Small packaging plants stack cartons on pallets by hand at the end of a line, and the lifting wears people out. They want a collaborative palletizing robot arm from a catalogue, delivered as one station with its controls aboard and set up in a day between two pallets. People walk up to the pallets while it works. Cartons stand tight against each other, so only their tops are free. No carton may fall when power or air fails. Some buyers will later fit tools of their own and lay lighter goods, up to 10 kg, on their sides.

The maker assembles and tests in its own hall. It has machining, welding and sheet metal work, and the region's usual suppliers: moulders, foundries, forges, extruders, printers, platers, rubber and electronics firms, and motion component dealers.

| Target | Limit |
|---|---|
| Yearly volume | 300 |
| Payload, besides the gripper | 20 kg |
| Cartons | 200 x 200 mm (to 5 kg) up to 600 x 400 mm (to 20 kg), 150 to 400 mm high |
| Pallets | 1,200 x 800 mm, one on each side, long side along the station |
| Stack height, with pallet | 1,600 mm |
| Infeed conveyor, at one end | 700 mm high |
| Rate | 7 cartons a minute |
| Floor space, with all fixings | 1,400 x 750 mm |
| Mass | 450 kg |
| Supply | 230 V single phase, 2,500 W; air at 0.5 to 0.8 MPa |
| Arm at rest after a person is detected | 0.8 s |
| Carton held after air fails | 5 s |
| Arm's protection | IP54 |
| Tool face | ISO 9409-1-50-4-M6 |
| Safety | ISO 10218, stop functions to PL d |

The floor is concrete and may be drilled.

# The design

**The corner carton sets the arm**

The hardest place is the top outer corner of a pallet. I centre each pallet lengthwise on the base axis and set its inner edge at most 375 mm from it, so a 200 mm carton in the corner has its centre 1,075 mm out and 500 mm along, a radius of 1,186 mm. The gripper must come down on it at 1,600 mm.

A gantry over both pallets needs posts outside them, far beyond the 750 mm strip. A four-axis arm with levelling rods stacks well but cannot lay goods on their side. I choose six axes.

The links are 785 and 668 mm, and the wrist adds 138 mm forward. The working radius is 1,600 mm. The shoulder stands at 1,128 mm, and the gripper's face hangs 380 mm below the wrist. At the corner carton the wrist can rise √(1,453² − 1,035²) = 1,020 mm above the shoulder, so the face reaches 1,768 mm. Links 300 mm shorter in total would reach only 1,256 mm there. A lifting column is not needed.

**What each axis must hold**

I estimate 4 kg for stem and gripper, 9 kg for the three wrist joints, 11 kg for the elbow and 7 kg for the tubes with their collars, clamps and conduit. At full reach with the tool down, the shoulder carries (24 × 1.59 + 9 × 1.52 + 11 × 0.785 + 4.9) × 9.81 ≈ 640 N m. The elbow carries about 265 N m and the first wrist axis 40 N m. Ten kilograms held sideways in a 400 mm carton asks about 70 N m of the wrist.

| Axes | Gear | Mean / peak limit | Brake at output |
|---|---|---|---|
| Base, shoulder | size 40, 160:1 | 586 / 841 N m | 8 × 160 = 1,280 N m |
| Elbow | size 32, 120:1 | 281 / 459 N m | 5 × 120 = 600 N m |
| Wrists | size 20, 100:1 | 64 / 107 N m | 1.5 × 100 = 150 N m |

A size 32 gear at the shoulder has a peak of 459 N m and would be overloaded. The shoulder motor gives 12 N m at peak. It needs 640 / 160 / 0.7 = 5.7 N m at full reach, taking 70 % efficiency. That is above its rated 5 N m, so a stretched arm that stands still is parked on its brakes.

Stopping decides the shoulder's speed. Arm and load have about 92 kg m² at full reach. Stopping from 120°/s in 0.5 s takes 385 N m, and with the weight that makes 1,025 N m, over the peak. At 40°/s it is about 770 N m. The controller therefore slows a lowering arm as it stretches.

**One joint in three sizes**

Power and bus cables hung outside would need slack for every turn, so every joint is hollow. A strain wave gear with its own crossed roller bearing leaves room for a cable tube with a 26 mm bore, or 14 mm in the wrists. Behind the gear sit a frameless motor, a spring-applied brake, two absolute encoders and the joint's drive board. An ordinary planetary gearbox with a motor in line has no way through for the cables.

The gear and the motor shaft's front bearing sit on a front flange, which is screwed to a deck inside the housing. Holes in the deck let the output's screws through, so a joint is built and tried on the bench and goes on its neighbour whole. The cable tube is S355, ground and hard chromed, because a seal runs on it. Motor shafts are 42CrMo4 with ground seats. Flanges are turned from 6061.

Housings are branched and hollow, with 5 mm walls (4 mm in the wrists). At 300 to 900 a year they are sand cast in A356 round cores, heat treated to T6, then milled on four sides. The screw faces are 13 to 18.5 mm thick for threads 8 to 13.5 mm deep, and the deck 9.5 or 11.5 mm for dowels set 5.5 or 9.5 mm deep. The seven caps make 2,100 mouldings a year in PC-ABS, enough for injection moulds in three sizes. Their walls have 1° of draft.

**Links that can be rebuilt**

Cast links would need long cores. Sawn 6061 tubes, 110 and 100 mm across with 4 mm walls, do the work. At the shoulder's peak the upper tube sees 841,000 / 31,800 = 26 N/mm² at its 3.7 mm thick ends, and at most three times that, 79 N/mm², at the pin holes. 6061-T6 yields at about 240 N/mm² and bears about 95 N/mm² in fatigue. Turned collars are bonded and pinned in, in a jig that sets the twist. The forearm's wrist end comes apart: a plug with a 57 mm close spigot, two pins and twelve screws.

**Holding a carton by its top**

Side clamps need gaps that a tight stack does not have. A few large suction cups would miss small cartons. I use a foam pad with 35 openings of 30 mm, each behind a check valve that closes when nothing covers it. With only 20 kPa of suction, all 35 hold 35 × 707 × 0.02 = 495 N, against 196 N of weight. A small carton surely covers nine: 127 N against 49 N.

The vacuum valve is open without current, and a 5 L receiver feeds the ejector when the air fails. Chamber and valve plate are milled from plate. The stem carries the standard tool face's pattern. The tool flange's end is turned to the standard's 63 mm, because a tool that centres on the outside would not fit over the 74 mm that the flange could have there.

**A narrow station that must not tip**

At full reach the arm tips with 640 N m. The weight of station and carton resists with 390 × 9.81 × 0.14 = 536 N m about its feet, so it would fall. Standing free with a factor of two would take about 930 kg. I anchor it instead, through four slotted brackets that follow the levelling feet. When the brakes grip with 1,280 N m, the two anchors on the lifting side must each hold (1,280 − 536) / (2 × 0.235) = 1.6 kN.

The frame is welded: a 40 mm floor plate, a 200 x 200 x 12 column, cross tubes and two guide beams for the pallets. At 841 N m the column's top turns 0.07 mrad, or 0.1 mm at the gripper. The mounting plate is faced while loose and welded on under a clamp, and its threads and dowel holes are finished through a jig afterwards. Panels are 2 mm DC01, laser cut, folded where they are not flat, and powder coated.

The shoulder sweeps a radius of about 340 mm. The far beam's outer face therefore stands at 375 mm. The near one stands at 273 mm, because the arm reaches most of that side with its shoulder turned away.

**Cables, air and stopping**

Two power cores and a bus cable run from a plug on the column to every joint's board. The power cores are stacked on screw terminals, so only the elbow's board, which has the wrists' fuse, carries motor current for others. Air runs in one conduit outside the arm, on four clamps.

The stop button and two floor scanners feed a safety controller. The scanners stand on site and plug into the front cover. The drives stop the arm within 0.5 s and then set its brakes, which hold by 0.55 s. At 0.6 s torque, brake release and the 48 V line are all cut, whatever the drives do.

A safety controller with inputs for switches only would not notice a failed drive before that. This one also gets the readings of both encoders in every joint over the bus, and makes the same cut at once if a joint fails to slow or to report. The axes have no hard stops, and ordinary software limits alone are not enough for ISO 10218. The safety controller therefore holds a limit for each axis too, set with the conduit on the arm.

**Building and servicing**

Weld the frame and set it on its feet; fit controls and panels; anchor it; bolt on the foot, and the valve box beside it. Screw on the base and shoulder joints, then add the upper arm, elbow, forearm and finished wrist, each as a unit. Stem, gripper and conduit come last. The screwed faces between mounting plate, foot, housings, collars, forearm tube, wrist plug and tool flange have no seal of their own, so they are put together with flange sealant. Boards are reached under the caps, the controls through a side cover, and the arm's plug behind the front cover.

**Check against the brief**

- Volume: the processes suit 300 a year; not costed.
- Set-up in a day: to be timed on the first station.
- Payload 20 kg: met with the tool down; 640 N m is under the shoulder's 841 N m peak, but above its 586 N m mean limit, so a cycle must not dwell at full reach. The tilting load on the gears' bearings is still to be checked against their ratings. Ten kilograms on its side: met for short holds, about 70 of 107 N m, but above the 64 N m mean limit. Twenty kilograms in a deep carton held sideways would overload the wrist.
- Pallets and stack: met for reach, 1,768 mm at the worst corner. Paths into the inner corners are to be tested.
- Cartons: suction on real board is to be tested. If power fails in a swing at full reach, the base's brake can slow a carton at 1,280 / 92 × 1.6 = 22 m/s². At a friction of 0.5, 20 kg then needs (445 / 0.5 + 196) / (35 × 707) = 0.044 N/mm², or 44 kPa. Shorter reaches, where the arm has less inertia, are still to be worked out. If board does not allow the suction needed, the base needs a weaker brake.
- Conveyor: met; picking puts the wrist at 1,230 to 1,480 mm, where the links reach about 1,410 mm out.
- Rate: to be tested.
- Floor space: met, 1,196 x 648 mm over brackets and beams; the scanners must find their place in what is left of 1,400 x 750 mm.
- Mass: met by estimate, 370 kg.
- Supply: 230 V met; the mean draw against 2,500 W is to be tested, since the drive supply alone can give 3,000 W; its output must be capped to suit. Air range to be tested.
- Rest within 0.8 s: 0.5 s by design while the drives work. If they failed and the brakes waited until 0.6 s, a stretched arm would fall at 0.7 + 0.6 × 640 / 92 = 4.9 rad/s by then, and need 4.9 × 92 / (1,280 − 640) = 0.7 s more. The safety controller therefore opens its contacts within 0.05 s of the failure, and the brakes close within another 0.05 s. The arm then falls at 0.7 + 0.1 × 640 / 92 = 1.4 rad/s and needs 1.4 × 92 / 640 = 0.2 s more, 0.3 s in all. If the drives fail only at the end of their 0.5 s, it rests at 0.5 + 0.1 + 0.1 = 0.7 s. Met by these sums; both reaction times are to be tested.
- Carton held 5 s: about 7 s estimated at 0.6 MPa, to be tested also at 0.5 MPa, where the receiver holds less. If the ejector needs 0.4 MPa, that leaves only about 3.5 s, and the receiver must grow by half. If power and air fail together, the arm cannot set the carton down in that time, and it will drop: missed for that case. A 48 V battery must let the drives set it down before the receiver is spent; its size, its charger and its place in the cabinet are still to be worked out.
- IP54: to be tested. Turning seams and caps have their seals, and the screwed faces have flange sealant.
- Tool face: met for screws, pin, recess and the outside of 63 mm in size; the H7 fits of recess and pin hole must still be added to the model's tolerances.
- ISO 10218 and PL d: to be assessed with the scanners on site, and with both encoders of a joint reporting through one board.

Weak spots, which stay open:
- A 1,200 x 1,200 pallet could be filled only to about 1.1 m at its outer corners, which the catalogue must say.
- If a program swings the shoulder over the near pallet, loads above 1.0 m must stand farther out.
- The shoulder passes 14 mm over the valve box, so the scanners must stop the arm before a hand gets there. The box must move into the cabinet, where room has to be found. That leaves 74 mm over the mounting plate, enough for fingers but not for a hand, which needs 100 mm, so the scanners must still guard it until the foot is made 26 mm taller.
- Collisions are sensed from motor current and encoders, without torque sensors. The contact forces must be measured against ISO/TS 15066; if they are too high, the arm must go slower or get such sensors.
- The air conduit runs outside the arm, where it can brush a stack, and it keeps the axes from using their full range. Its path past full stacks must be worked out, and its clamps moved if it touches.

The model that follows has neither the 48 V battery nor the valve box's new place yet. Both hold up its release.

design.py (build123d, millimetres) builds the pieces and their assembly, and ends with product, the parts list, where each made piece names the folder of its shop programs. Its other words: bodies: what moves as one, the first standing still; joins: how the copies of a body hold; joints: a tree, each at 0 in the pose drawn; couples: gears, screws, belts and cables; cables: drawn only; order: each copy with the way it comes from, and how far; show: about six seconds of the product at work; stands: false if it is held, hung or bolted down; mounted: what a wall, door or bench holds; yearly: how many are made in a year; spec: the ratings, loads, sizes and flows of such a product; drives: what moves each axis; tools: tool points with their payload; tolerances: datums, sizes and fits that matter, by piece. Part 1 of 5:

FILE: design.py
"""Collaborative palletizer: a six-axis 20 kg arm with a foam vacuum gripper, on its control cabinet."""

from functools import cache
from math import atan2, cos, degrees, radians, sin, sqrt, tan

from build123d import *


# ---------------------------------------------------------------- screws and fits
PITCH = {2.5: 0.45, 3: 0.5, 4: 0.7, 5: 0.8, 6: 1, 12: 1.75, 16: 2}
TAP_DRILL = {2.5: 2.05, 3: 2.5, 4: 3.3, 5: 4.2, 6: 5, 12: 10.2, 16: 14}
CLEARANCE = {2.5: 2.9, 3: 3.4, 4: 4.5, 5: 5.5, 6: 6.6, 12: 13.5}
HEAD = {2.5: 4.5, 3: 5.5, 4: 7, 5: 8.5, 6: 10, 12: 18}  # ISO 4762
COUNTERBORE = {3: 6, 4: 8, 5: 9.5, 6: 11, 12: 22}
CLINCH = {3: (4.2, 6.3, 1.5), 4: (5.4, 7.9, 2), 5: (6.4, 8.7, 2)}  # shank, body, height
PORT, PORT_PITCH, PORT_DRILL = 13.16, 1.337, 11.8  # G1/4, ISO 228
DRILL_POINT, JIG_DRILL_POINT, REAM_STOCK = 140, 118, 0.2
GEAR_PLAY, FLANGE_PLAY, PILOT_PLAY, LINK_PLAY = 0.01, 0.03, 0.04, 0.1  # in the gear's registers, of the bearing flanges, in the tool flange, from link to link
GLUE_PLAY, LEAD_IN = 0.1, 0.5
EDGE_BREAK = 0.4  # on the cut edges that a hand meets
SHAFT_GRIP, BEARING_PLAY, BEARING_FLOAT = 0.01, 0.02, 0.5  # inner rings are pressed on; outer rings are bonded, the rear one where the shaft sets it
TUBE_GRIP, SEAL_GRIP, GROMMET_GRIP = 0.04, 0.2, 0.6  # over the size of the seat
PILOT_DEPTH, SPIGOT = 6, 4
FACE_CORD, FACE_BED = 1.5, 1.2  # the O-rings on both faces of a gear, and the depth of their rebates
DOWELS, DOWEL_PLAY = {3: (8, 4.5), 4: (10, 5.5), 8: (18, 9.5)}, 0.1  # diameter: length, depth of the holes
CLOSE_PLAY = 0.03  # of a dowel or spigot that carries load
WASHER = {3: (3.2, 7, 0.5), 6: (6.4, 12, 1.6), 12: (13, 24, 2.5)}  # ISO 7089: bore, outside, thickness


class Sizes:
    def __init__(self, **sizes):
        self.__dict__.update(sizes)


# ---------------------------------------------------------------- joints
# A joint's own frame: z from the seam at its output toward the cap, x toward its branch.
SEAM_GAP = 1
CAP_SLANT, CAP_DRAFT, CAP_GAP, BOSS_ANGLE = 12, 1, 0.8, 45
CAP_GASKET = 1.2  # foam under the caps, squeezed to the gap
RIB, RIB_DEPTH, FIELD_DEPTH, BRANCH_BLEND = 3, 3, 0.5, 4
STEP_DRAFT = 3  # under the bulge
BOLTS, SPLINE_BOLTS, HALF_PITCH = 12, 16, 15  # the screw circles of the SHG gears
DOWEL_ANGLE, BRAKE_START, NICK = 45, 60, (2.5, 1.5)  # the nicks on both sides of a seam meet at the joint's zero
SKIM, COVE = 1.5, 2.5  # depth of the seats cut into the deck, and its cast radius
BEARING_WIDTH, SEAL_WIDTH, SEAM_SEAL, WEB, REAR_FLANGE, SHOULDER = 7, 7, 3, 2, 6, 2
DIAPHRAGM, GEAR_LIP, TUBE_SEAT = 0.8, 2, -11  # the flexspline's wall, the lip that centres its rim, the foot of the cable tube
KNURL, KNURL_STEP, KNURL_GRIP = 6, 0.6, 0.1  # the cable tube's knurled foot: length, how much thinner than the tube, and its grip before the teeth are raised
HUB_PLAY, HUB_START = 0.06, 3  # across the flats of the brake's hub, and its height above the rear flange
ENCODER_RING, RING_STAND_OFF, READ_HEAD, READ_GAP = 6, 0.5, 4, 0.4  # the rings are read on their rims
HEAD_SIZE, HEAD_ROW, HEAD_SCREWS = (10, 30), 6, (-2.5, 7.5)  # a read head, its row of holes from the ring's rim
HEAD_DOWEL, HEAD_DOWEL_LENGTH, HEAD_DOWEL_PITCH, HEAD_DOWEL_PLAY = 2, 10, 24, 0.02  # set in the encoder plate with retaining compound, like its bearing
ENCODER_PLATE, TUBE_BEARING, PLATE_SKIRT, PLATE_REBATE, POST, POST_BOSS, HEAT_GAP = 5, 4, 3, 2.5, 9, 7, 1
PLATE_SCREWS, PLATE_SCREW_SEAT, LEAD_WINDOW = (75, 105, 255, 285), 2.5, 10
BOARD, PILLAR, CABLE_PLATE, PILLAR_START = 1.6, 10, 1.5, 45
LEAD_SLOT, LEAD_FLOOR = 12, 1.2  # for the motor leads, and what it leaves of the stator's shoulder
DECK_LAND = 3  # between the deck's free edge in the branch and the nearest screw's way
GROMMET_HEAD, HEAT_PAD = 1.5, 1.2

# Encoders, board and cable way: base, shoulder and elbow share the large ones
LARGE = Sizes(name="large", tube=30, tube_wall=2, shaft_bore=31, tube_seal=(37, 4), tube_bearing=("6706", 30, 37), rear_bearing=("6808", 40, 52), brake_seat=39.5, hub=35, ring_seat=34.5, ring=56,
              brake_room=27, pillar_circle=106, plate=122, cross=64, heat_pad=(20, 58, -43), board_radius=60, board_bulge=26, power_lead=4, bus_lead=4, motor_lead=6,
              sockets={"plus": (-55, 41), "minus": (-55, -41), "wrists": (-69, 28), "motor": (-71, 0), "bus in": (51, 8), "bus out": (51, -8),
                       "brake": (14, -48), "motor encoder": (9, 39), "output encoder": (9, 49)}, pegs=((-73.3, -10.9), (-73.3, 10.9)), terminals={"plus": 4.3, "minus": 4.3, "wrists": 3.2})
SMALL = Sizes(name="small", tube=17, tube_wall=1.5, shaft_bore=18, tube_seal=(23, 3), tube_bearing=("6703", 17, 23), rear_bearing=("6805", 25, 37), brake_seat=24.5, hub=22, ring_seat=21.5, ring=36,
              brake_room=22, pillar_circle=64, plate=76, cross=38, heat_pad=(11, 34, -28), board_radius=38, board_bulge=18, power_lead=2.2, bus_lead=3, motor_lead=4,
              sockets={"plus": (-36, 26), "minus": (-36, -26), "motor": (-48.5, 0), "bus in": (31, 7.5), "bus out": (31, -7.5),
                       "brake": (4, -30.5), "motor encoder": (9, 21.5), "output encoder": (8, 30)}, pegs=(), terminals={"plus": 3.2, "minus": 3.2})


class Joint(Sizes):
    """One size of joint, with the heights of its stack from the output flange up to the cable plate."""

    def __init__(self, **sizes):
        super().__init__(**sizes)
        self.skirt = self.gear + 2
        self.pilot = self.output_circle - 3 * self.screw - (self.screw == 3)
        self.relief = self.spline + 8
        self.z_gear = self.flange - SEAM_GAP
        self.z_ring = self.z_gear + self.flex + self.outer_ring
        self.z_front = self.z_gear + self.gear_length
        self.z_wave = self.z_front - 1 - self.shaft_flange
        self.z_deck = self.z_front + self.front
        self.z_deck_top = self.z_deck + self.deck
        self.z_spigot = self.z_deck + 5
        self.z_bearing = self.z_spigot - WEB - BEARING_WIDTH
        self.z_seal = self.z_bearing - 0.8 - SEAL_WIDTH
        self.z_stack = self.z_spigot + 2 + self.winding
        self.z_stack_top = self.z_stack + self.stack
        self.z_sleeve = self.z_stack_top + self.winding + 2 + SPIGOT
        self.z_brake = self.z_sleeve + REAR_FLANGE
        self.z_plate = self.z_brake + self.kit.brake_room
        self.z_motor_ring = self.z_plate - RING_STAND_OFF - ENCODER_RING
        self.z_output_ring = self.z_plate + ENCODER_PLATE + RING_STAND_OFF
        self.z_tube_end = self.z_output_ring + ENCODER_RING
        self.z_board = self.z_plate + ENCODER_PLATE + POST
        self.z_cable_plate = self.z_board + BOARD + PILLAR
        self.rear_pilot = self.stator - 2 * SHOULDER
        self.cap_spigot = 2 * self.small_screw
        self.brake_circle = self.brake - 2 * self.small_screw - 1


J40 = Joint(size=40, kit=LARGE, radius=90, bulge=32, height=216, wall=5, step=23, step_round=12, seam=171,
            cap_round=10, cap_wall=3, boss_inset=8, ribs=(-18, 8.5, 9), rib_drop=13,
            # SHG-40 strain wave gear and all that lies behind it
            gear=170, gear_length=51, flex=4, outer_ring=26, spline=135, spline_height=17, cup=102, ratio=160, gear_grams=5400,
            screw=6, output_circle=158, spline_circle=122, deck_circle=144, deck_screw=6, deck_dowel=8, screw_lengths=(50, 35, 25), spot_face=13, access=11, notch=14,
            seam_seal=(167, 174), dowel=4, flange=9, front=14, front_diameter=160, deck=10, sleeve=116, rear_circle=108, small_screw=4,
            wave_bore=46, shaft_flange=8, shaft_flange_diameter=72, wave_circle=62, wave_screw=4, front_bearing=("6810", 50, 65), shaft_seal=(55, 70),
            stator=100, air_gap=67, stack=36, winding=7, watts=1500, motor_torque=(5, 12), per_ampere=0.155, motor_grams=(1250, 440),
            brake=94, brake_height=19, brake_torque=8, brake_grams=750, rated=586, peak=841, speed=120)
J32 = Joint(size=32, kit=LARGE, radius=77, bulge=28, height=200, wall=5, step=20, step_round=10, seam=157,
            cap_round=9, cap_wall=3, boss_inset=8, ribs=(-22, 7.5, 8), rib_drop=12,
            # SHG-32
            gear=142, gear_length=42, flex=3, outer_ring=22, spline=110, spline_height=14, cup=82, ratio=120, gear_grams=3100,
            screw=5, output_circle=132, spline_circle=100, deck_circle=120, deck_screw=6, deck_dowel=8, screw_lengths=(40, 30, 25), spot_face=13, access=9.5, notch=10,
            seam_seal=(140, 146), dowel=4, flange=7, front=13, front_diameter=134, deck=10, sleeve=101, rear_circle=93, small_screw=4,
            wave_bore=42, shaft_flange=8, shaft_flange_diameter=66, wave_circle=57, wave_screw=4, front_bearing=("6809", 45, 58), shaft_seal=(50, 62),
            stator=85, air_gap=58, stack=32, winding=7, watts=780, motor_torque=(3.2, 8), per_ampere=0.2, motor_grams=(800, 260),
            brake=82, brake_height=19, brake_torque=5, brake_grams=540, rated=281, peak=459, speed=120)
J20 = Joint(size=20, kit=SMALL, radius=50, bulge=19, height=160, wall=4, step=21, step_round=7, seam=141,
            cap_round=5, cap_wall=2.5, boss_inset=6.5, ribs=(1, 6.5, 5), rib_drop=6,
            # SHG-20
            gear=90, gear_length=29, flex=3, outer_ring=14, spline=70, spline_height=9, cup=51, ratio=100, gear_grams=890,
            screw=3, output_circle=84, spline_circle=62, deck_circle=80, deck_screw=3, deck_dowel=4, screw_lengths=(30, 25, 16), spot_face=10, access=6.5, notch=6,
            seam_seal=(89, 94), dowel=3, flange=6, front=13, front_diameter=88, deck=8, sleeve=67, rear_circle=60, small_screw=3,
            wave_bore=28, shaft_flange=5, shaft_flange_diameter=45, wave_circle=40, wave_screw=2.5, front_bearing=("6806", 30, 42), shaft_seal=(35, 45),
            stator=54, air_gap=38, stack=24, winding=5, watts=270, motor_torque=(0.9, 2.4), per_ampere=0.16, motor_grams=(240, 70),
            brake=52, brake_height=14, brake_torque=1.5, brake_grams=170, rated=64, peak=107, speed=180)

# Branches: height on the barrel, face from the axis, diameter, and the screw circle in the face with the angle of its first screw
BASE_BRANCH = Sizes(z=95, face=103, diameter=179, circle=J40.output_circle, start=0, screw=6, pilot=J40.pilot, thread=12.5, dowel=J40.dowel)
SHOULDER_BRANCH = Sizes(z=105, face=103, diameter=158, circle=132, start=HALF_PITCH, screw=6, pilot=114, thread=13.5, dowel=4)
ELBOW_BRANCH = Sizes(z=86, face=89, diameter=146, circle=124, start=HALF_PITCH, screw=5, pilot=109, thread=11, dowel=4)
KNUCKLE_NECK = Sizes(diameter=2 * J32.radius, circle=J32.output_circle, start=0, screw=J32.screw, pilot=J32.pilot, thread=11, dowel=J32.dowel)
WRIST_BRANCH = Sizes(z=74, face=63, diameter=99, circle=J20.output_circle, start=0, screw=3, pilot=J20.pilot, thread=8, dowel=J20.dowel)
JOINT_FACES = (BASE_BRANCH, KNUCKLE_NECK, WRIST_BRANCH)

# ---------------------------------------------------------------- links
UPPER_ARM, FOREARM = 785, 668
UPPER_TUBE, FORE_TUBE, TUBE_WALL, SEAT_WALL = 110, 100, 4, 3.7  # the wall, and where the ends are sized
COLLAR_SEAT, COLLAR_BOND, COLLAR_WALL = 4.5, 45, 4
BOOT_RIM, BOOT_WALL, BOOT_PLAY = 8, 2, 0.2  # a rubber boot covers each collar and its screws
BEAD, BEAD_HEIGHT, BOOT_SLIDE = 0.6, 2, 200  # the boot hooks under the collar, and slides back to free its screws
SHOULDER_COLLAR = Sizes(branch=SHOULDER_BRANCH, tube=UPPER_TUBE, neck=116, cone=21, height=22)
ELBOW_COLLAR = Sizes(branch=ELBOW_BRANCH, tube=UPPER_TUBE, neck=121, cone=20, height=36)
FOREARM_COLLAR = Sizes(branch=ELBOW_BRANCH, tube=FORE_TUBE, neck=106, cone=22, height=26)
PLUG, PLUG_RIM, PLUG_BORE, PLUG_SKIRT_BORE, PLUG_SEAT = 60, 3, 68, 74, 28  # joins the forearm to the wrist
PLUG_SCREW, PLUG_SCREW_AT, COUNTERSINK, PLUG_BAND = 4, 20, 9.4, 16
LINK_PIN, LINK_PIN_LENGTH, SUNK = 5, 8, 0.2  # pins and screw heads lie under the band clamps
LINK_PIN_GRIP = 0.02  # the pins' holes open into the link, so they are reamed undersize
COLLAR_PIN_AT, COLLAR_PINS, PLUG_PIN_AT, PLUG_PINS = 16, (0, 180), 10, (15, 165)  # from the tube's end, and from the wrist's face; the plug goes in one way only
UPPER_TUBE_LENGTH = UPPER_ARM - SHOULDER_BRANCH.face - SHOULDER_COLLAR.height - ELBOW_BRANCH.face - ELBOW_COLLAR.height
FORE_TUBE_LENGTH = FOREARM - ELBOW_BRANCH.face - FOREARM_COLLAR.height - WRIST_BRANCH.face - PLUG_RIM
BAND, BAND_THICK, BAND_BOLT_ANGLE = 22, 0.8, 42
TONGUE, TONGUE_ROUND = 3, 20  # of a conduit holder, under its band
CONDUIT, CONDUIT_STAND_OFF = 21, 38
UPPER_BANDS = (141, 643)  # from the shoulder axis
FORE_BANDS = (130, FOREARM - WRIST_BRANCH.face - PLUG_BAND)  # from the elbow axis

# ---------------------------------------------------------------- tool
TOOL_STEPS = ((98, 16), (88, 31), (63, 45))  # diameter, depth below the seam; tools may centre on the last
ISO_CIRCLE, ISO_RECESS, ISO_PIN, ISO_DEPTH = 50, 31.5, 6, 6  # ISO 9409-1-50-4-M6
ISO_THREAD, ISO_PIN_DEPTH = 12, 8
TOOL_FLOOR, TOOL_SOCKET_AT, TOOL_SOCKET_ANGLE, TOOL_SOCKET_SPOT = 18, 23, 210, 10
TOOL_SOCKET_SEAT, TOOL_SOCKET_PITCH = 8, 0.5  # panel thread M8 x 0.5
STEM, STEM_LENGTH, STEM_BORE, STEM_FLANGE, STEM_FLANGE_THICK = 32, 194, 22, 64, 8
STRAP_AT, STRAP_HEIGHT, STRAP_ANGLE = 92, 30, 40
PAD_LENGTH, PAD_WIDTH, PAD_CORNER, PAD_TURN = 346, 276, 3, 3
CHAMBER, VALVE_PLATE, FOAM, FOAM_INSET = 32, 14, 20, 7
PAD_RIM, PAD_SCREW_IN, PAD_RIB, PAD_POCKET_ROUND, CHAMBER_ROOF, PLATE_FLOOR = 11, 4, 3, 8, 2, 2
PAD_CORD, PAD_GROOVE, PAD_GROOVE_DEPTH, PAD_GROOVE_IN = 2, 2.7, 1.5, 8.5  # the O-ring is squeezed by 25 % and fills 78 % of its groove
STEM_THREAD, PAD_THREAD, PORT_ROOF = 13, 9, 9
TOOL_PIN_LENGTH, STEM_PIN_DEPTH = 12, 5  # the stem's blind hole shuts the tool flange's pin in
CELLS, THICK_ROOFS = (5, 3), {(2, 1): 18, (3, 1): PORT_ROOF, (2, 2): PORT_ROOF}  # under stem, fittings and ejector
VALVES, VALVE_PITCH, VALVE, FOAM_HOLE = (7, 5), (45, 51), 6, 30
EJECTOR_AT, FITTINGS_AT = (0, 60), ((45, 0), (65, 0))  # the fittings are for the vacuum switch and the blow-off
SUPPLY_TUBE, EJECTOR_TUBE, PILOT_TUBE = 10, 8, 6

# ---------------------------------------------------------------- cabinet
TOP, HALF_WIDTH, FRONT, REAR, CORNER = 920, 180, 285, -715, 25
CONSOLE_TOP, CONSOLE_ANGLE = -500, 48
CONSOLE_FOOT = TOP - (CONSOLE_TOP - REAR) * tan(radians(CONSOLE_ANGLE))
CONSOLE_LENGTH = (CONSOLE_TOP - REAR) / cos(radians(CONSOLE_ANGLE))
PANEL_SEAM, PANEL_GAP, SHEET, BOX_SHEET = 105, 2, 2, 1.5
FLOOR, FLOOR_PLATE, FLOOR_THREAD, COLUMN_VENT = 60, 40, 12, 20
TOP_FLANGE, EDGE_FLANGE, CONSOLE_FLANGE = 55, 20, 35
PANEL_FOOT, FOOT_SCREW_AT = 24, 40  # the panels lap the floor plate's edge, and are screwed to it from outside
TOP_SCREW_IN, CONSOLE_SCREW_IN = 40, 22
TOP_SCREWS = {"side": (-478, -170), "middle": (-82, 82), "front": (176,)}
FOOT_SCREWS = {"side": (-690, -410, -130), "middle": (-60, 60), "front": (-40, 40)}
BEAM, BEAM_WALL, BEAM_TOP, BEAM_REAR = 90, 8, 178, -745
BEAM_FRONTS = {"Near": FRONT, "Far": 60}
NEAR_BEAM_GAP, FAR_BEAM_GAP = 3, 105  # the far pallet's edge lies at 375, outside the 340 that the shoulder sweeps
BEAM_HOLE, BEAM_HOLES = 14, [-705 + 90 * k for k in range(7)]
CROSS_TUBE, CROSS_TUBES_AT = (80, 100, 6), (-620, -200)
COLUMN, COLUMN_WALL, COLUMN_HOLE, COLUMN_HOLE_AT = 200, 12, 40, 862
MOUNT_REAR, MOUNT_FRONT, MOUNT_HALF, MOUNT_CORNER, MOUNT_THICK, MOUNT_TOP = -125, 235, 113, 12, 19, 932
FOOT_HEIGHT, FOOT_SQUARE, FOOT_PLATE, FOOT_CORNER, FOOT_BOLTS, FOOT_WALL = 100, 196, 16, 16, 160, 8
FOOT_DOWEL_DEPTH, MOUNT_DOWEL_DEPTH = 10, 11
FOOT_DOWEL, FOOT_DOWELS = 8, ((-56, -84), (60, 84))  # unevenly placed, so that the foot goes on one way
FOOT_DOWEL_PLAY, FOOT_SLOT = 0.02, (12, 8.06)  # the first dowel stands in a hole, the second in a slot that points at it
BASE_SOCKET_AT, BASE_SOCKET_HEIGHT, BASE_SOCKET_SCREWS, BASE_PLUG, BASE_PLUG_LENGTH = 790, 40, 56, 36, 50  # on the column, behind the front cover
RECEIVER, RECEIVER_LENGTH, RECEIVER_AT, RECEIVER_SCREWS = 140, 360, 520, (154, 200)
FEET, LEVELLING = [(x, y) for x in (-680, 250) for y in (-140, 140)], 4  # each is set that far up or down
BRACKET, BRACKET_WIDTH, BRACKET_AT, ANCHOR_AT = (100, 50, 10), 64, 95, 80  # angle 100 x 50 x 10 on both ends of the floor plate
BRACKET_SCREWS, BRACKET_SCREW_AT, BRACKET_THREAD, BRACKET_PLAY = (-17, 17), 34, 21, 2
BOX_REAR, BOX_FRONT, BOX_HALF, BOX_HEIGHT = 102, 224, 90, 60
BOX_SCREWS = [(y, z) for y in (-76, 76) for z in (12, 48)]
BOX_SIDE_SCREWS, BOX_TAB = [(x, 10) for x in (182, 202)], 14.5
BOX_FLOOR_SCREWS, BOX_GLAND, SWITCH, SWITCH_AT = ((124, -30), (124, 30)), (172, 33), 30, (8, 36)
FAN_AT, OUTLET_AT, GRILLE, GRILLE_HOLE = (-283, 812), 260, 132, 114
EARTH_STUD, FRONT_STUD = (-280, 730), (114, 375)
CONSOLE_STUD, TOP_STUD, FAR_STUD, MIDDLE_STUD, SERVICE_STUD = (90, 440), (-200, 60), (-330, 130), (0, 130), (-330, 420)  # each panel has its earth
SERVICE_AT, SERVICE_HOLE, SERVICE_LAP = (-370, 460), (400, 460), 30  # on the far side
LAMPS, TOP_BUTTONS, CONDUIT_HOLE = ((-365, -125), (-365, 125)), ((-437, -125), (-437, 125)), (-260, -50)
BUTTON_HOLE, GLAND_HOLE, NUT_ROOM = 22.5, 25.5, 42
SCREEN, SCREEN_HOLE, SCREEN_AT = (272, 200), (260, 188), 122
CONSOLE_BUTTONS, BUTTON_ROW = {"Stop button": -115, "Blue button": -50, "White button": 5, "Yellow button": 60, "Green button": 115}, 272
ISOLATOR_AT, MAINS_AT, MAINS_CORD = (90, 560), (-30, 130), 12.5
AIR_UNIT_AT, AIR_UNIT_OUT, AIR_UNIT_PITCH, AIR_OUTLET, AIR_SCREWS = (-34, 345), 40, 60, 78, (1, 46)
SOCKET_COLUMN, LARGE_SOCKETS, SMALL_SOCKETS = 110, (316, 258), (197, 150, 104)
BACKPLATE, BACKPLATE_HEAD = (300, 190, 830), (250, 905)  # width, from, to; width and top of its upper part
BACKPLATE_SCREWS = [(y, z) for y in (-65, 65) for z in (205, 808)]
RAILS, RAIL_LENGTH, RAIL_SCREWS = (735, 575, 465), 280, (-128, 128)  # 35 mm rail, EN 60715
# On the rails: rail, middle, width, height, depth
MODULES = {"Breaker": (0, 100, 36, 86, 70), "Mains filter": (0, 55, 45, 86, 74), "Control supply": (0, -2, 55, 124, 112), "Safety relay": (0, -75, 68, 100, 114),
           "Contactor A": (1, 92, 45, 80, 92), "Contactor B": (1, 42, 45, 80, 92), "Terminal block": (1, -55, 120, 56, 46),
           "Precharge relay": (2, 72, 36, 86, 70), "Buffer battery": (2, 5, 70, 90, 110), "IO module": (2, -70, 54, 90, 70)}
# Screwed on: height of the middle, width, height, depth
CASES = {"Drive supply": (310, 250, 178, 64), "Shunt regulator": (860, 200, 80, 46)}
CASE_EAR = 11
CONTROLLER_AT, CONTROLLER = (-380, 0), (240, 150, 260)


# ================================================================ features
DOWN = (Align.CENTER, Align.CENTER, Align.MAX)
UP = (Align.CENTER, Align.CENTER, Align.MIN)
FLIP = Rot(180, 0, 0)


def frame(origin, z, x):
    return Plane(origin=origin, z_dir=z, x_dir=x).location


def circle(diameter, count, z=0, start=0):
    """Places on a screw circle."""
    return [Rot(0, 0, start + 360 * k / count) * Pos(diameter / 2, 0, z) for k in range(count)]


def corners(section):
    """The points of a section of (diameter, z) or (diameter, z, chamfer), as (radius, z) with the chamfers worked in."""
    spots, points = [Vector(p[0] / 2, p[1]) for p in section], []
    for k, (spot, given) in enumerate(zip(spots, section)):
        beside = (spots[k - 1], spots[(k + 1) % len(spots)])
        points += [spot + (other - spot).normalized() * given[2] for other in beside] if len(given) > 2 else [spot]
    return [(p.X, p.Y) for p in points]


def outline(points, plane=Plane.XY, rounds=None):
    """A closed sketch through points; rounds gives the radius at some of them, by their number."""
    with BuildSketch(plane) as sketch:
        with BuildLine():
            Polyline(*points, close=True)
        make_face()
        for k, radius in (rounds or {}).items():
            fillet(sketch.vertices().sort_by_distance((*points[k], 0))[0], radius)
    return sketch.sketch


def turned(*section):
    """A body of revolution about z."""
    with BuildPart() as body:
        revolve(outline(corners(section), Plane.XZ), Axis.Z)
    return body.part


def sleeve(inside, outside, z0, z1, edge=0):
    """A plain ring, with its four edges broken if asked."""
    broken = (edge,) * bool(edge)
    return turned((inside, z0, *broken), (outside, z0, *broken), (outside, z1, *broken), (inside, z1, *broken))


def cut(places, cutter):
    with Locations(*places):
        add(cutter, mode=Mode.SUBTRACT)


def drill(places, diameter, depth):
    with Locations(*places):
        Cylinder(diameter / 2, depth, align=DOWN, mode=Mode.SUBTRACT)


def long_hole(places, length, width, depth):
    """Slots along x of each place."""
    with BuildSketch(*map(Plane, places)) as sketch:
        SlotOverall(length, width)
    extrude(sketch.sketch, -depth, mode=Mode.SUBTRACT)


def point_of(diameter, angle=DRILL_POINT):
    return diameter / 2 / tan(radians(angle / 2))


def drilled_depth(size, depth):
    return depth + 2.5 * PITCH[size]


def tap(places, size, depth):
    """Blind threads, with the tap drill's hole and point beyond them."""
    core, end = TAP_DRILL[size], drilled_depth(size, depth)
    cut(places, turned((0, 0), (size, 0), (size, -depth), (core, -depth), (core, -end), (0, -end - point_of(core))))


def ream(places, diameter, depth):
    """Blind dowel holes."""
    core = round(diameter - REAM_STOCK, 1)
    cut(places, turned((0, 0), (diameter, 0), (diameter, -depth), (core, -depth), (core, -depth - 1), (0, -depth - 1 - point_of(core))))


def block(x0, x1, y0, y1, z0, z1, mode=Mode.ADD):
    with Locations(((x0 + x1) / 2, (y0 + y1) / 2, (z0 + z1) / 2)):
        Box(abs(x1 - x0), abs(y1 - y0), abs(z1 - z0), mode=mode)


def break_edges(edges, size):
    """With size 0 they stay as they are cut."""
    if size:
        chamfer(edges, size)


def long_round(radius, bulge, plane=Plane.XY):
    """The section of barrels, caps and boards: a circle on the axis, drawn out toward -x."""
    with BuildSketch(plane) as sketch:
        with Locations((-bulge / 2, 0)):
            SlotCenterToCenter(bulge, 2 * radius)
    return sketch.sketch


def rounded_box(length, width, radius, plane=Plane.XY, at=((0, 0),)):
    with BuildSketch(plane) as sketch:
        with Locations(*at):
            RectangleRounded(length, width, radius)
    return sketch.sketch


def hexagon(across_flats, z):
    with BuildSketch(Plane.XY.offset(z)) as sketch:
        RegularPolygon(across_flats / 2, 6, major_radius=False)
    return sketch.sketch


def strip(points, plane, thickness):
    """The section of a folded sheet whose outside runs through points and turns left; the inner radius is one thickness."""
    spots = [Vector(*p) for p in points]
    normals = [Vector(0, 0, 1).cross(b - a).normalized() for a, b in zip(spots, spots[1:])]
    inner = [p + (m + n) * (thickness / (1 + m.dot(n))) for p, m, n in zip(spots, normals[:1] + normals, normals + normals[-1:])]
    bends = range(1, len(points) - 1)
    return outline([*points, *((p.X, p.Y) for p in inner[::-1])], plane, {**{k: 2 * thickness for k in bends}, **{len(points) + k: thickness for k in bends}})


def flange(start, end, toward, height, thickness, inset=0.0):
    """Folds a flange on the outer edge from start to end, which has the sheet on its left as seen from toward. A negative inset gives a tab with reliefs."""
    start, end, zone = Vector(start), Vector(end), 2 * thickness
    plane, length = Plane(start, x_dir=end - start, z_dir=toward), (end - start).length
    first, root = max(inset, 0), zone + thickness * (inset < 0)
    with Locations(plane):
        block(min(inset, 0), length - min(inset, 0), 0, root, 0, thickness, Mode.SUBTRACT)
    section = Plane(plane.from_local_coords((first, 0, 0)), x_dir=plane.y_dir, z_dir=plane.x_dir)
    extrude(strip([(0, height), (0, 0), (root + 1, 0)], section, thickness), length - 2 * first, dir=plane.x_dir)


# ================================================================ housings and caps
def seam_plane(j, lift=0):
    """Where the cap meets the housing."""
    slant = radians(CAP_SLANT)
    return Plane((0, 0, j.seam), x_dir=(cos(slant), 0, sin(slant)), z_dir=(-sin(slant), 0, cos(slant))).offset(lift)


def cap_screws(j):
    """The four cap screws, where they cross the seam."""
    reach = j.radius - j.boss_inset
    x, y = reach * cos(radians(BOSS_ANGLE)), reach * sin(radians(BOSS_ANGLE))
    return [Pos(u, v, j.seam + u * tan(radians(CAP_SLANT))) for u in (x, -j.bulge - x) for v in (-y, y)]


def branch_face(b):
    return frame((b.face, 0, b.z), (1, 0, 0), (0, 0, 1))


def barrel(j, inset, z0, z1):
    """Neck and bulge, inset from the skin."""
    r, z = j.radius - inset, j.step + inset
    low, edge = z - r * tan(radians(STEP_DRAFT)), j.step_round - inset
    with BuildPart() as body:
        revolve(outline([(0, low), (r, z), (r, z1), (0, z1)], Plane.XZ.shift_origin((-j.bulge, 0, 0)), {1: edge}), Axis((-j.bulge, 0, 0), (0, 0, 1)))
        extrude(outline([(0, low), (r, z), (r, z1), (-r, z1), (-r, z)], Plane.YZ, {1: edge, 4: edge}), j.bulge, dir=(-1, 0, 0))
        with Locations((0, 0, z0)):
            Cylinder(r, z1 - z0, align=UP, rotation=(0, 0, 90))
    return body.part


@cache
def housing_skin(j, b, stock=0):
    """The outside of a housing, running on past the seam."""
    with BuildPart() as skin:
        add(barrel(j, 0, -stock, j.height))
        with Locations(branch_face(b) * Pos(0, 0, stock)):
            Cylinder(b.diameter / 2, b.face + stock, align=DOWN)
    return skin.part


def saddle(body, j, b):
    """The edge where the branch meets the barrel."""
    return body.edges().filter_by(GeomType.BSPLINE).sort_by_distance((j.radius, 0, b.z + b.diameter / 2))[0]


def screw_ring(b):
    """How deep the metal is behind a branch's face."""
    return b.thread + 5


@cache
def housing_room(j, b, driven, stock=0):
    """The cored room of a housing. A driven one has a deck across it that carries the stator's sleeve; the knuckle has a screw ring in its neck."""
    ring, wide, mouth = screw_ring(b), b.diameter - 2 * j.wall, b.pilot - 5
    with BuildPart() as room:
        add(barrel(j, j.wall, -20 * bool(stock), j.z_deck - SKIM if driven else j.height + 1))
        if driven:
            fillet(room.edges().group_by(Axis.Z)[-1], COVE)
            upper = extrude(long_round(j.radius - j.wall, j.bulge, Plane.XY.offset(j.height + 1)), j.z_deck_top + SKIM - j.height - 1)
            fillet(upper.edges().group_by(Axis.Z)[0], COVE)
        with Locations(branch_face(b)):
            add(turned((0, -b.face), (wide, -b.face), (wide, -ring - 8), (mouth, -ring), (mouth, 20 * bool(stock)), (0, 20 * bool(stock))))
        if driven:
            edge = max(b.face - ring, (j.output_circle + j.access) / 2 + DECK_LAND)
            block(-2 * j.radius, edge, -j.radius, j.radius, j.z_deck - SKIM, j.z_deck_top + SKIM, Mode.SUBTRACT)
            root = j.z_deck_top + SKIM
            add(turned((0, j.z_deck), (j.sleeve + 2 * COVE, j.z_deck), (j.sleeve + 2 * COVE, root), (j.sleeve, root + COVE), (j.sleeve, j.z_sleeve + stock), (0, j.z_sleeve + stock)), mode=Mode.SUBTRACT)
            add(sleeve(0, j.rear_pilot - 5, j.z_deck - SKIM, j.z_sleeve + stock))
            add(sleeve(0, j.stator - 5, j.z_deck - SKIM, j.z_stack_top - 3))
            if stock:
                add(turned((j.skirt - 5, -21), (2 * j.radius, -21), (2 * j.radius, j.step - 4), (j.skirt - 5, j.step - 8)), mode=Mode.SUBTRACT)
        else:
            add(turned((KNUCKLE_NECK.pilot - 5, -21), (2 * j.radius, -21), (2 * j.radius, ring + 6), (KNUCKLE_NECK.pilot - 5, ring)), mode=Mode.SUBTRACT)
        with Locations(*cap_screws(j)):
            boss = j.boss_inset - 1.5
            add(turned((0, -24), (2 * boss, -18), (2 * boss, 4 + stock), (0, 4 + stock)), mode=Mode.SUBTRACT)
    return room.part


def skirt_depth(j):
    return j.z_ring + j.screw + 2


def mouth_depth(j):
    return j.z_gear + GEAR_LIP + 1


def face_screws(b, z=0):
    return circle(b.circle, BOLTS, z, b.start)


def face_dowel(b, z=0):
    return circle(b.circle, 1, z, b.start + DOWEL_ANGLE)


def seam_edge(face, diameter):
    """The outer edge of a face at a joint's seam: broken, and with the nick that marks the zero."""
    cut([face], turned((diameter - 2 * EDGE_BREAK - 2, 1), (diameter + 2, 1), (diameter + 2, -EDGE_BREAK - 1)))
    drill([face * Pos(-diameter / 2, 0)], *NICK)


def screw_face(face, b, diameter):
    """Pilot, twelve threads, and the hole of the dowel that clocks what is screwed on."""
    cut([face], turned((0, 0), (b.pilot + 2 * LEAD_IN, 0), (b.pilot, -LEAD_IN), (b.pilot, -PILOT_DEPTH), (0, -PILOT_DEPTH)))
    tap([face * at for at in face_screws(b)], b.screw, b.thread)
    ream([face * at for at in face_dowel(b)], b.dowel, DOWELS[b.dowel][1])
    if b in JOINT_FACES:
        seam_edge(face, diameter)


def output_screws(j, z):
    return circle(j.output_circle, BOLTS, z)


def deck_screws(j, z):
    """Between the holes that let the output's screws through; none under the two cap bosses on the branch's side."""
    return [Rot(0, 0, turn) * Pos(j.deck_circle / 2, 0, z) for turn in range(HALF_PITCH - 180, 180, 2 * HALF_PITCH) if abs(turn) != BOSS_ANGLE]


def deck_dowels(j, z):
    """In the two gaps of the deck's screw circle; they carry the gear's torque from the front flange into the housing."""
    return [Rot(0, 0, side * BOSS_ANGLE) * Pos(j.deck_circle / 2, 0, z) for side in (-1, 1)]


CAP_SPOT_PLAY, CAP_SPOT_DEPTH, CAP_THREAD = 1, 1.5, 9


def housing(j, b, driven=True):
    with BuildPart() as part:
        add(housing_skin(j, b))
        add(housing_room(j, b, driven), mode=Mode.SUBTRACT)
        split(bisect_by=seam_plane(j), keep=Keep.BOTTOM)
        screw_face(branch_face(b), b, b.diameter)
        spots = [at * Pos(0, 0, -CAP_SPOT_DEPTH) for at in cap_screws(j)]
        drill([at * FLIP for at in spots], j.cap_spigot + CAP_SPOT_PLAY, 5)
        tap(spots, j.small_screw, CAP_THREAD)
        if driven:
            mouth = j.seam_seal[1]
            cut([Pos()], turned((0, 0), (mouth + 2 * LEAD_IN, 0), (mouth, LEAD_IN), (mouth, mouth_depth(j)), (j.skirt, mouth_depth(j)), (j.skirt, skirt_depth(j)), (0, skirt_depth(j))))
            seam_edge(FLIP, 2 * j.radius)
            seat = j.front_diameter + 2
            cut([Pos()], turned((0, j.z_deck - SKIM - COVE), (seat, j.z_deck - SKIM - COVE), (seat, j.z_deck), (j.stator + 2 * LEAD_IN, j.z_deck), (j.stator, j.z_deck + LEAD_IN),
                                (j.stator, j.z_stack_top), (j.rear_pilot, j.z_stack_top), (j.rear_pilot, j.z_sleeve), (0, j.z_sleeve)))
            drill(output_screws(j, j.z_deck_top + SKIM + COVE), j.access, j.deck + 2 * (SKIM + COVE))  # the joint comes off its neighbour whole, from the cap's side
            seats = deck_screws(j, j.z_deck_top)
            drill(seats, CLEARANCE[j.deck_screw], j.deck)
            drill([at * FLIP for at in seats], j.spot_face, SKIM + COVE)
            pins = [at * FLIP for at in deck_dowels(j, j.z_deck)]
            drill(pins, j.deck_dowel - REAM_STOCK, j.deck + SKIM + COVE)
            drill(pins, j.deck_dowel, DOWELS[j.deck_dowel][1])
            tap(circle(j.rear_circle, 3, j.z_sleeve), j.small_screw, 2 * j.small_screw + 0.5)
            block(-j.sleeve / 2, -j.rear_pilot / 2 + 2, -LEAD_SLOT / 2, LEAD_SLOT / 2, j.z_stack_top + LEAD_FLOOR, j.z_sleeve, Mode.SUBTRACT)
        else:
            screw_face(FLIP, KNUCKLE_NECK, KNUCKLE_NECK.diameter)
        fillet(saddle(part, j, b), BRANCH_BLEND)
    return part.part


def make_base_housing():
    return housing(J40, BASE_BRANCH)


def make_shoulder_housing():
    return housing(J40, SHOULDER_BRANCH)


def make_elbow_housing():
    return housing(J32, ELBOW_BRANCH)


def make_elbow_knuckle():
    return housing(J32, ELBOW_BRANCH, driven=False)


def make_wrist_housing():
    return housing(J20, WRIST_BRANCH)


CAP_SCREW_SEAT = 4.5  # above the seam


def cap_body(j, inset):
    below = (j.radius + j.bulge) * tan(radians(CAP_SLANT)) + 3
    with BuildPart() as body:
        start = long_round(j.radius - inset + below * tan(radians(CAP_DRAFT)) - 0.2, j.bulge, Plane.XY.offset(j.seam - below))
        extrude(start, j.height - inset - j.seam + below, taper=CAP_DRAFT)
        fillet(body.edges().group_by(Axis.Z)[-1], max(j.cap_round - inset, 1))
    return body.part


def screw_well(j, wall, z0, length=80):
    """The well of a cap screw, or with wall its boss."""
    d = HEAD[j.small_screw] + 0.8 + 2 * wall
    return turned((0, z0), (d, z0), (d + 2 * length * tan(radians(0.6)), z0 + length), (0, z0 + length))


@cache
def cap_skin(j):
    """The grooves between the ribs run over the top and down round the rim; on each side of them lies a sunk field."""
    first, pitch, count = j.ribs
    half, low = (pitch - RIB) / 2, j.height - j.rib_drop
    foot = half - j.rib_drop * tan(radians(2 * CAP_DRAFT))
    with BuildPart() as skin:
        add(cap_body(j, 0))
        for k in range(count):
            x = first + k * pitch
            extrude(outline([(x - foot, low), (x + foot, low), (x + half, j.height), (x - half, j.height)], Plane.XZ), j.radius, both=True, mode=Mode.SUBTRACT)
        add(cap_body(j, RIB_DEPTH))
        with BuildSketch(Plane.XY.offset(j.height)):
            add(long_round(j.radius - 2 * j.boss_inset - 2, j.bulge))
            with Locations((first - pitch - 1, 0)):
                Rectangle((count + 1) * pitch + RIB, 2 * j.radius, align=(Align.MIN, Align.CENTER), mode=Mode.SUBTRACT)
        extrude(amount=-FIELD_DEPTH, mode=Mode.SUBTRACT)
        cut(cap_screws(j), screw_well(j, 0, CAP_SCREW_SEAT))
        drill([at * Pos(0, 0, CAP_SCREW_SEAT) for at in cap_screws(j)], CLEARANCE[j.small_screw], CAP_SCREW_SEAT + 3)
    return skin.part


@cache
def cap_room(j):
    first, pitch, count = j.ribs
    with BuildPart() as room:
        add(cap_body(j, j.cap_wall))
        low, x0, x1 = j.height - j.cap_wall - j.rib_drop, first - pitch / 2, first + (count - 0.5) * pitch
        extrude(outline([(x0, low), (x1, low), (x1 + 2, j.height), (x0 - 2, j.height)], Plane.XZ), j.radius, both=True, mode=Mode.SUBTRACT)
        add(cap_body(j, j.cap_wall + RIB_DEPTH))
        cut(cap_screws(j), screw_well(j, 2, -5))
    return room.part


def cap_spigot(j):
    """Passes through the gasket and seats on the housing, so that the screw sets the gasket's squeeze."""
    return sleeve(CLEARANCE[j.small_screw], j.cap_spigot, -CAP_SPOT_DEPTH, CAP_SCREW_SEAT - 2)


def cap(j):
    with BuildPart() as part:
        add(cap_skin(j))
        add(cap_room(j), mode=Mode.SUBTRACT)
        split(bisect_by=seam_plane(j, CAP_GAP))
        with Locations(*cap_screws(j)):
            add(cap_spigot(j))
    return part.part


def cap_gasket(j):
    """Flat, in the plane of the seam."""
    stretch = 1 / cos(radians(CAP_SLANT))
    r, more = j.radius - 0.5, j.radius * (stretch - 1)
    ears = [(at.position.X * stretch, at.position.Y) for at in cap_screws(j)]
    with BuildPart() as part:
        with BuildSketch():
            with Locations((-j.bulge * stretch / 2, 0)):
                SlotCenterToCenter(j.bulge * stretch + 1.6 * more, 2 * r)
                SlotCenterToCenter(j.bulge * stretch + 1.6 * more, 2 * (r - j.wall + 0.5), mode=Mode.SUBTRACT)
            with Locations(*ears):
                Circle(j.boss_inset - 1.2)
                Circle(j.cap_spigot / 2 + 0.3, mode=Mode.SUBTRACT)
        extrude(amount=CAP_GASKET)
    return part.part


# ================================================================ the made pieces inside a joint
def tube_bore(k):
    return k.tube - 2 * k.tube_wall


def output_flange_section(j):
    """The lip centres the flexspline by its thick rim; under the diaphragm the face stands back."""
    face, end, floor, top = -SEAM_GAP, TUBE_SEAT - 2, j.z_gear - FACE_BED, j.z_gear + GEAR_LIP
    bore, seat, hub, pilot = tube_bore(j.kit), j.kit.tube - TUBE_GRIP, j.kit.tube + 10, j.pilot - LINK_PLAY
    track, lip, above_seal = j.seam_seal[0], j.seam_seal[1] - 1, SEAM_SEAL + 0.6
    bite, ledge = j.kit.tube - KNURL_STEP - KNURL_GRIP, TUBE_SEAT + KNURL
    return [(bore, end, LEAD_IN), (hub, end, LEAD_IN), (hub, face - SPIGOT), (pilot, face - SPIGOT, LEAD_IN), (pilot, face), (track - 0.6, face), (track, face + 0.8), (track, above_seal),
            (lip, above_seal, 0.3), (lip, top, 0.3), (j.gear, top, 0.3), (j.gear, j.z_gear), (j.relief, j.z_gear), (j.relief, floor), (seat, floor, LEAD_IN),
            (seat, ledge), (bite, ledge - LEAD_IN), (bite, TUBE_SEAT), (bore, TUBE_SEAT)]


def holding_screws(j, z):
    """Keep gear and output flange together while the joint is off the arm."""
    return circle(j.output_circle, 3, z, HALF_PITCH)


def output_dowel(j, z):
    return circle(j.output_circle, 1, z, DOWEL_ANGLE)


def output_flange(j):
    with BuildPart() as part:
        add(turned(*output_flange_section(j)))
        drill(output_screws(j, j.z_gear), CLEARANCE[j.screw], j.flange)
        drill(holding_screws(j, j.z_gear), 3, j.flange)
        drill(output_dowel(j, j.z_gear), j.dowel + DOWEL_PLAY, j.flange)
    return part.part


def cable_tube_section(j, stock=0):
    """One ground diameter for flange, seal, bearing and encoder ring, with cones to lead them on.
    The thinner foot has a straight knurl, DIN 82 RAA 0.8: it passes the flange's ground seat and cuts its own teeth below that, so that the tube cannot turn."""
    bore, outside, foot, ledge = tube_bore(j.kit), j.kit.tube, j.kit.tube - KNURL_STEP, TUBE_SEAT + KNURL + LEAD_IN
    return [(bore, TUBE_SEAT), (foot, TUBE_SEAT, LEAD_IN), (foot, ledge), (outside + stock, ledge + 1.5 * (KNURL_STEP + stock)),
            (outside + stock, j.z_tube_end - 1.5 * (1 + stock)), (outside - 1, j.z_tube_end), (bore, j.z_tube_end)]


def cable_tube(j):
    return turned(*cable_tube_section(j))


SPLINE_REGISTER = 3


def spline_ring(j):
    """Bore of the O-ring on the circular spline's face."""
    return j.cup + 2


def bearing_rings(bore, outside):
    """Where the inner ring ends and the outer begins."""
    return bore + (outside - bore) * 0.32, outside - (outside - bore) * 0.32


def bearing_seat(bearing):
    """The seat of the outer ring, and the bore of its shoulder."""
    _, bore, outside = bearing
    return outside + BEARING_PLAY, bearing_rings(bore, outside)[1] + 0.8


def front_flange_section(j):
    """The circular spline's register and the seats of seal and bearing open to one side, and are bored in one chucking."""
    (seat, web), seal, pilot = bearing_seat(j.front_bearing), j.shaft_seal[1], j.stator - FLANGE_PLAY
    low, rebate, step, back = j.z_front - SPLINE_REGISTER, spline_ring(j) + 2 * FACE_CORD, j.z_front + FACE_BED, j.z_seal + SEAL_WIDTH
    return [(web, j.z_spigot - WEB), (seat, j.z_spigot - WEB), (seat, back, 0.3), (seal, back), (seal, step, LEAD_IN), (rebate, step), (rebate, j.z_front), (j.spline, j.z_front), (j.spline, low, LEAD_IN),
            (j.front_diameter, low, LEAD_IN), (j.front_diameter, j.z_deck, LEAD_IN), (pilot, j.z_deck), (pilot, j.z_spigot, LEAD_IN), (web, j.z_spigot, LEAD_IN)]


def spline_seat(j):
    return j.z_deck - j.screw - 0.5


def spline_screws(j, z):
    """They clamp front flange, circular spline and the inner ring of the crossed roller bearing, which has the threads."""
    return circle(j.spline_circle, SPLINE_BOLTS, z, 180 / SPLINE_BOLTS)


def front_flange(j):
    with BuildPart() as part:
        add(turned(*front_flange_section(j)))
        screws = spline_screws(j, j.z_deck)
        drill(screws, CLEARANCE[j.screw], j.front)
        drill(screws, COUNTERBORE[j.screw], j.z_deck - spline_seat(j))
        drill(deck_screws(j, j.z_deck), j.deck_screw, j.front + SPLINE_REGISTER)
        ream(deck_dowels(j, j.z_deck), j.deck_dowel + CLOSE_PLAY, DOWELS[j.deck_dowel][1])
        with BuildSketch(Plane.XY.offset(j.z_deck)):  # notches that let the output's screws by
            with PolarLocations((j.output_circle + j.notch) / 2, BOLTS):
                SlotCenterToCenter(j.notch, j.notch)
        extrude(amount=-j.front - SPLINE_REGISTER, mode=Mode.SUBTRACT)
    return part.part


SEAL_CONE = 4  # leads the shaft seal's lip onto its track


def shaft_seats(j):
    """The ground faces as (diameter, from, to): seal track, front bearing, rotor, rear bearing, wave generator."""
    front, rear, first, second = j.front_bearing[1], j.kit.rear_bearing[1], j.z_bearing + BEARING_WIDTH, j.z_sleeve - SPIGOT
    return [(j.shaft_seal[0], j.z_wave + j.shaft_flange, j.z_bearing - SEAL_CONE - 0.5), (front + SHAFT_GRIP, j.z_bearing, first), (front - GLUE_PLAY / 2, first, j.z_stack_top + 3),
            (rear + SHAFT_GRIP, second, second + BEARING_WIDTH), (j.wave_bore - GEAR_PLAY, j.z_wave - SPIGOT, j.z_wave)]


def motor_shaft_section(j, stock=0):
    k, (seal, seal_width) = j.kit, j.kit.tube_seal
    end, collar_, shoulder = j.z_motor_ring + ENCODER_RING, j.front_bearing[1] + 2, k.rear_bearing[1] + 3
    (track, top, cone), (front, first, after), (magnets, _, waist), (rear, second, last), (plug, nose, _) = [(d + stock, *span) for d, *span in shaft_seats(j)]
    return [(k.shaft_bore, nose + seal_width), (seal, nose + seal_width), (seal, nose, 0.3), (plug, nose, LEAD_IN + stock / 2), (plug, j.z_wave),
            (j.shaft_flange_diameter, j.z_wave, 0.3), (j.shaft_flange_diameter, top, 0.3), (track, top), (track, cone - 4 * stock / 3), (collar_, cone + SEAL_CONE), (collar_, first),
            (front, first), (front, after), (magnets, after + 1), (magnets, waist, LEAD_IN + stock / 2), (shoulder, waist), (shoulder, second), (rear, second), (rear, last - 2 * stock),
            (k.brake_seat, last + 1), (k.brake_seat, j.z_motor_ring, 0.8), (k.ring_seat - PILOT_PLAY, j.z_motor_ring), (k.ring_seat - PILOT_PLAY, end, 0.3), (k.shaft_bore, end, 0.3)]

def motor_shaft(j):
    with BuildPart() as part:
        add(turned(*motor_shaft_section(j)))
        drill(circle(j.wave_circle, 4, j.z_wave + j.shaft_flange), j.wave_screw, j.shaft_flange)
        with BuildSketch(Plane.XY.offset(j.z_brake + HUB_START)):  # the hexagon hub, on which the brake's disc floats
            Circle(j.kit.brake_seat)
            add(hexagon(j.kit.hub - HUB_PLAY, 0), mode=Mode.SUBTRACT)
        extrude(amount=j.kit.brake_room, mode=Mode.SUBTRACT)
    return part.part


def rear_flange_section(j):
    (seat, web), low, pilot, rim = bearing_seat(j.kit.rear_bearing), j.z_sleeve - SPIGOT, j.rear_pilot - FLANGE_PLAY, j.kit.plate
    rebate, step = rim - 2 * PLATE_SKIRT - FLANGE_PLAY, j.z_brake - PLATE_REBATE
    return [(web, low + BEARING_WIDTH + BEARING_FLOAT), (seat, low + BEARING_WIDTH + BEARING_FLOAT), (seat, low, LEAD_IN), (pilot, low, LEAD_IN), (pilot, j.z_sleeve),
            (rim, j.z_sleeve, LEAD_IN), (rim, step, 0.3), (rebate, step), (rebate, j.z_brake, LEAD_IN), (web, j.z_brake, LEAD_IN)]


def plate_screws(k, z):
    return [Rot(0, 0, turn) * Pos(k.pillar_circle / 2, 0, z) for turn in PLATE_SCREWS]


def rear_flange(j):
    with BuildPart() as part:
        add(turned(*rear_flange_section(j)))
        drill(circle(j.rear_circle, 3, j.z_brake), CLEARANCE[j.small_screw], REAR_FLANGE)
        drill(circle(j.brake_circle, 3, j.z_brake, BRAKE_START), j.small_screw, REAR_FLANGE + SPIGOT)
        drill(plate_screws(j.kit, j.z_brake), 3, REAR_FLANGE)
    return part.part


def head_screws(k, z, side):
    """Of the output's read head on top of the web (side 1), or of the motor's under it (-1)."""
    return [Pos(k.ring / 2 + HEAD_ROW, side * y, z) for y in HEAD_SCREWS]


def head_dowels(k, z):
    """They stand out of both faces of the web, and hold both read gaps without any setting."""
    return [Pos(k.ring / 2 + HEAD_ROW, side * HEAD_DOWEL_PITCH / 2, z) for side in (-1, 1)]


def lead_windows(k, z):
    return circle(k.plate - 2 * LEAD_WINDOW, 2, z, 90)


def encoder_plate_section(k):
    """z = 0 under its web."""
    (seat, shoulder), inside, foot, top = bearing_seat(k.tube_bearing), k.plate - 2 * PLATE_SKIRT, -k.brake_room - PLATE_REBATE, ENCODER_PLATE + POST
    return [(inside, foot, LEAD_IN), (k.plate, foot, 0.3), (k.plate, top, LEAD_IN), (shoulder, top, LEAD_IN), (shoulder, TUBE_BEARING), (seat, TUBE_BEARING), (seat, 0, 0.3), (inside, 0)]


POST_THREAD = 8


def encoder_plate(k):
    """A cup over the brake. Its web holds the cable tube's bearing and a read head on each face; the board lies on its four posts, and gives its heat to the land between two of them."""
    half, top = k.cross / 2, ENCODER_PLATE + POST
    with BuildPart() as part:
        add(turned(*encoder_plate_section(k)))
        block(-half, half, -k.plate, k.plate, ENCODER_PLATE, top, Mode.SUBTRACT)
        block(0, k.plate, -half, half, ENCODER_PLATE, top, Mode.SUBTRACT)
        drill([Pos(0, 0, top)], k.plate + 1, HEAT_GAP)
        posts = circle(k.pillar_circle, 4, top, PILLAR_START)
        with Locations(*posts):
            Cylinder(POST_BOSS / 2, HEAT_GAP, align=DOWN)
        tap(posts, 3, POST_THREAD)
        drill(plate_screws(k, ENCODER_PLATE), CLEARANCE[3], ENCODER_PLATE)
        drill(plate_screws(k, ENCODER_PLATE), COUNTERBORE[3], ENCODER_PLATE - PLATE_SCREW_SEAT)
        drill(head_screws(k, ENCODER_PLATE, 1) + head_screws(k, ENCODER_PLATE, -1), 2.5, ENCODER_PLATE)
        drill(head_dowels(k, ENCODER_PLATE), HEAD_DOWEL + HEAD_DOWEL_PLAY, ENCODER_PLATE)
        drill(lead_windows(k, ENCODER_PLATE), LEAD_WINDOW, ENCODER_PLATE)
    return part.part


def cable_plate(k):
    """A ring on four arms, to which the cables are tied above the board."""
    with BuildPart() as part:
        with BuildSketch():
            Circle(k.tube / 2 + 8)
            for turn in (PILLAR_START, -PILLAR_START):
                SlotCenterToCenter(k.pillar_circle, 9, rotation=turn)
            Circle(tube_bore(k) / 2, mode=Mode.SUBTRACT)
        extrude(amount=CABLE_PLATE)
        drill(circle(k.pillar_circle, 4, CABLE_PLATE, PILLAR_START), CLEARANCE[3], CABLE_PLATE)
        drill(circle(k.tube + 9, 4, CABLE_PLATE), 3, CABLE_PLATE)
    return part.part


def drive_board(k):
    with BuildPart() as part:
        extrude(long_round(k.board_radius, k.board_bulge), BOARD)
        drill([Pos(0, 0, BOARD)], tube_bore(k), BOARD)
        drill(circle(k.pillar_circle, 4, BOARD, PILLAR_START), 3.2, BOARD)
        for at in k.pegs:  # of the motor's plug
            drill([Pos(*at, BOARD)], 3, BOARD)
        for name, size in k.terminals.items():  # under the terminals' screws
            drill([Pos(*k.sockets[name], BOARD)], size, BOARD)
    return part.part


def make_cable_plate_large():
    return cable_plate(LARGE)


def make_cable_plate_small():
    return cable_plate(SMALL)


def make_cable_tube_20():
    return cable_tube(J20)


def make_cable_tube_32():
    return cable_tube(J32)


def make_cable_tube_40():
    return cable_tube(J40)


def make_cap_20():
    return cap(J20)


def make_cap_32():
    return cap(J32)


def make_cap_40():
    return cap(J40)


def make_cap_gasket_20():
    return cap_gasket(J20)


def make_cap_gasket_32():
    return cap_gasket(J32)


def make_cap_gasket_40():
    return cap_gasket(J40)


def make_drive_board_large():
    return drive_board(LARGE)


def make_drive_board_small():
    return drive_board(SMALL)


def make_encoder_plate_large():
    return encoder_plate(LARGE)


def make_encoder_plate_small():
    return encoder_plate(SMALL)


def make_front_flange_20():
    return front_flange(J20)


def make_front_flange_32():
    return front_flange(J32)


def make_front_flange_40():
    return front_flange(J40)


def make_motor_shaft_20():
    return motor_shaft(J20)


def make_motor_shaft_32():
    return motor_shaft(J32)


def make_motor_shaft_40():
    return motor_shaft(J40)


def make_output_flange_20():
    return output_flange(J20)


def make_output_flange_32():
    return output_flange(J32)


def make_output_flange_40():
    return output_flange(J40)


def make_rear_flange_20():
    return rear_flange(J20)


def make_rear_flange_32():
    return rear_flange(J32)


def make_rear_flange_40():
    return rear_flange(J40)


# ================================================================ the bought pieces inside a joint
def race(j, play):
    """The vee of the crossed rollers."""
    d, middle, half = j.spline + 2 + play, j.z_gear + j.flex + j.outer_ring / 2, j.screw / 2 + 0.5
    return [(d, middle - half), (d + 2 * half, middle), (d, middle + half)]


def flexspline(j):
    """Hat type: the thin barrel hangs on a diaphragm inside the thick rim."""
    with BuildPart() as part:
        top, bore, rim, under = j.z_gear + j.flex, j.cup - 2 * DIAPHRAGM, j.spline + 2, j.z_gear + 1
        add(turned((bore, under), (rim, under), (rim, j.z_gear), (j.gear - GEAR_PLAY, j.z_gear, 0.3), (j.gear - GEAR_PLAY, top), (rim, top), (rim, under + DIAPHRAGM),
                   (j.cup, under + DIAPHRAGM), (j.cup, j.z_front - 1), (bore, j.z_front - 1)))
        drill(output_screws(j, top), CLEARANCE[j.screw], j.flex)
        drill(holding_screws(j, top), CLEARANCE[3], j.flex)
    return part.part


def output_bearing_outer(j):
    with BuildPart() as part:
        low, vee = j.z_gear + j.flex, race(j, 0.08)
        add(turned((vee[0][0], j.z_ring), *vee[::-1], (vee[0][0], low), (j.gear, low), (j.gear, j.z_ring, LEAD_IN)))
        drill(output_screws(j, j.z_ring), CLEARANCE[j.screw], j.outer_ring)
        drill(holding_screws(j, j.z_ring), CLEARANCE[3], j.outer_ring)
    return part.part


def inner_ring_threads(j):
    """Places, size and depth."""
    return spline_screws(j, j.z_front - j.spline_height), j.screw, 2 * j.screw + 2


def output_bearing_inner(j):
    low, top, vee = j.z_gear + j.flex + 1, j.z_front - j.spline_height, race(j, 0)
    with BuildPart() as part:
        add(turned((j.cup + 3, low), (vee[0][0], low), *vee, (vee[0][0], top), (j.cup + 3, top)))
        tap(*inner_ring_threads(j))
    return part.part
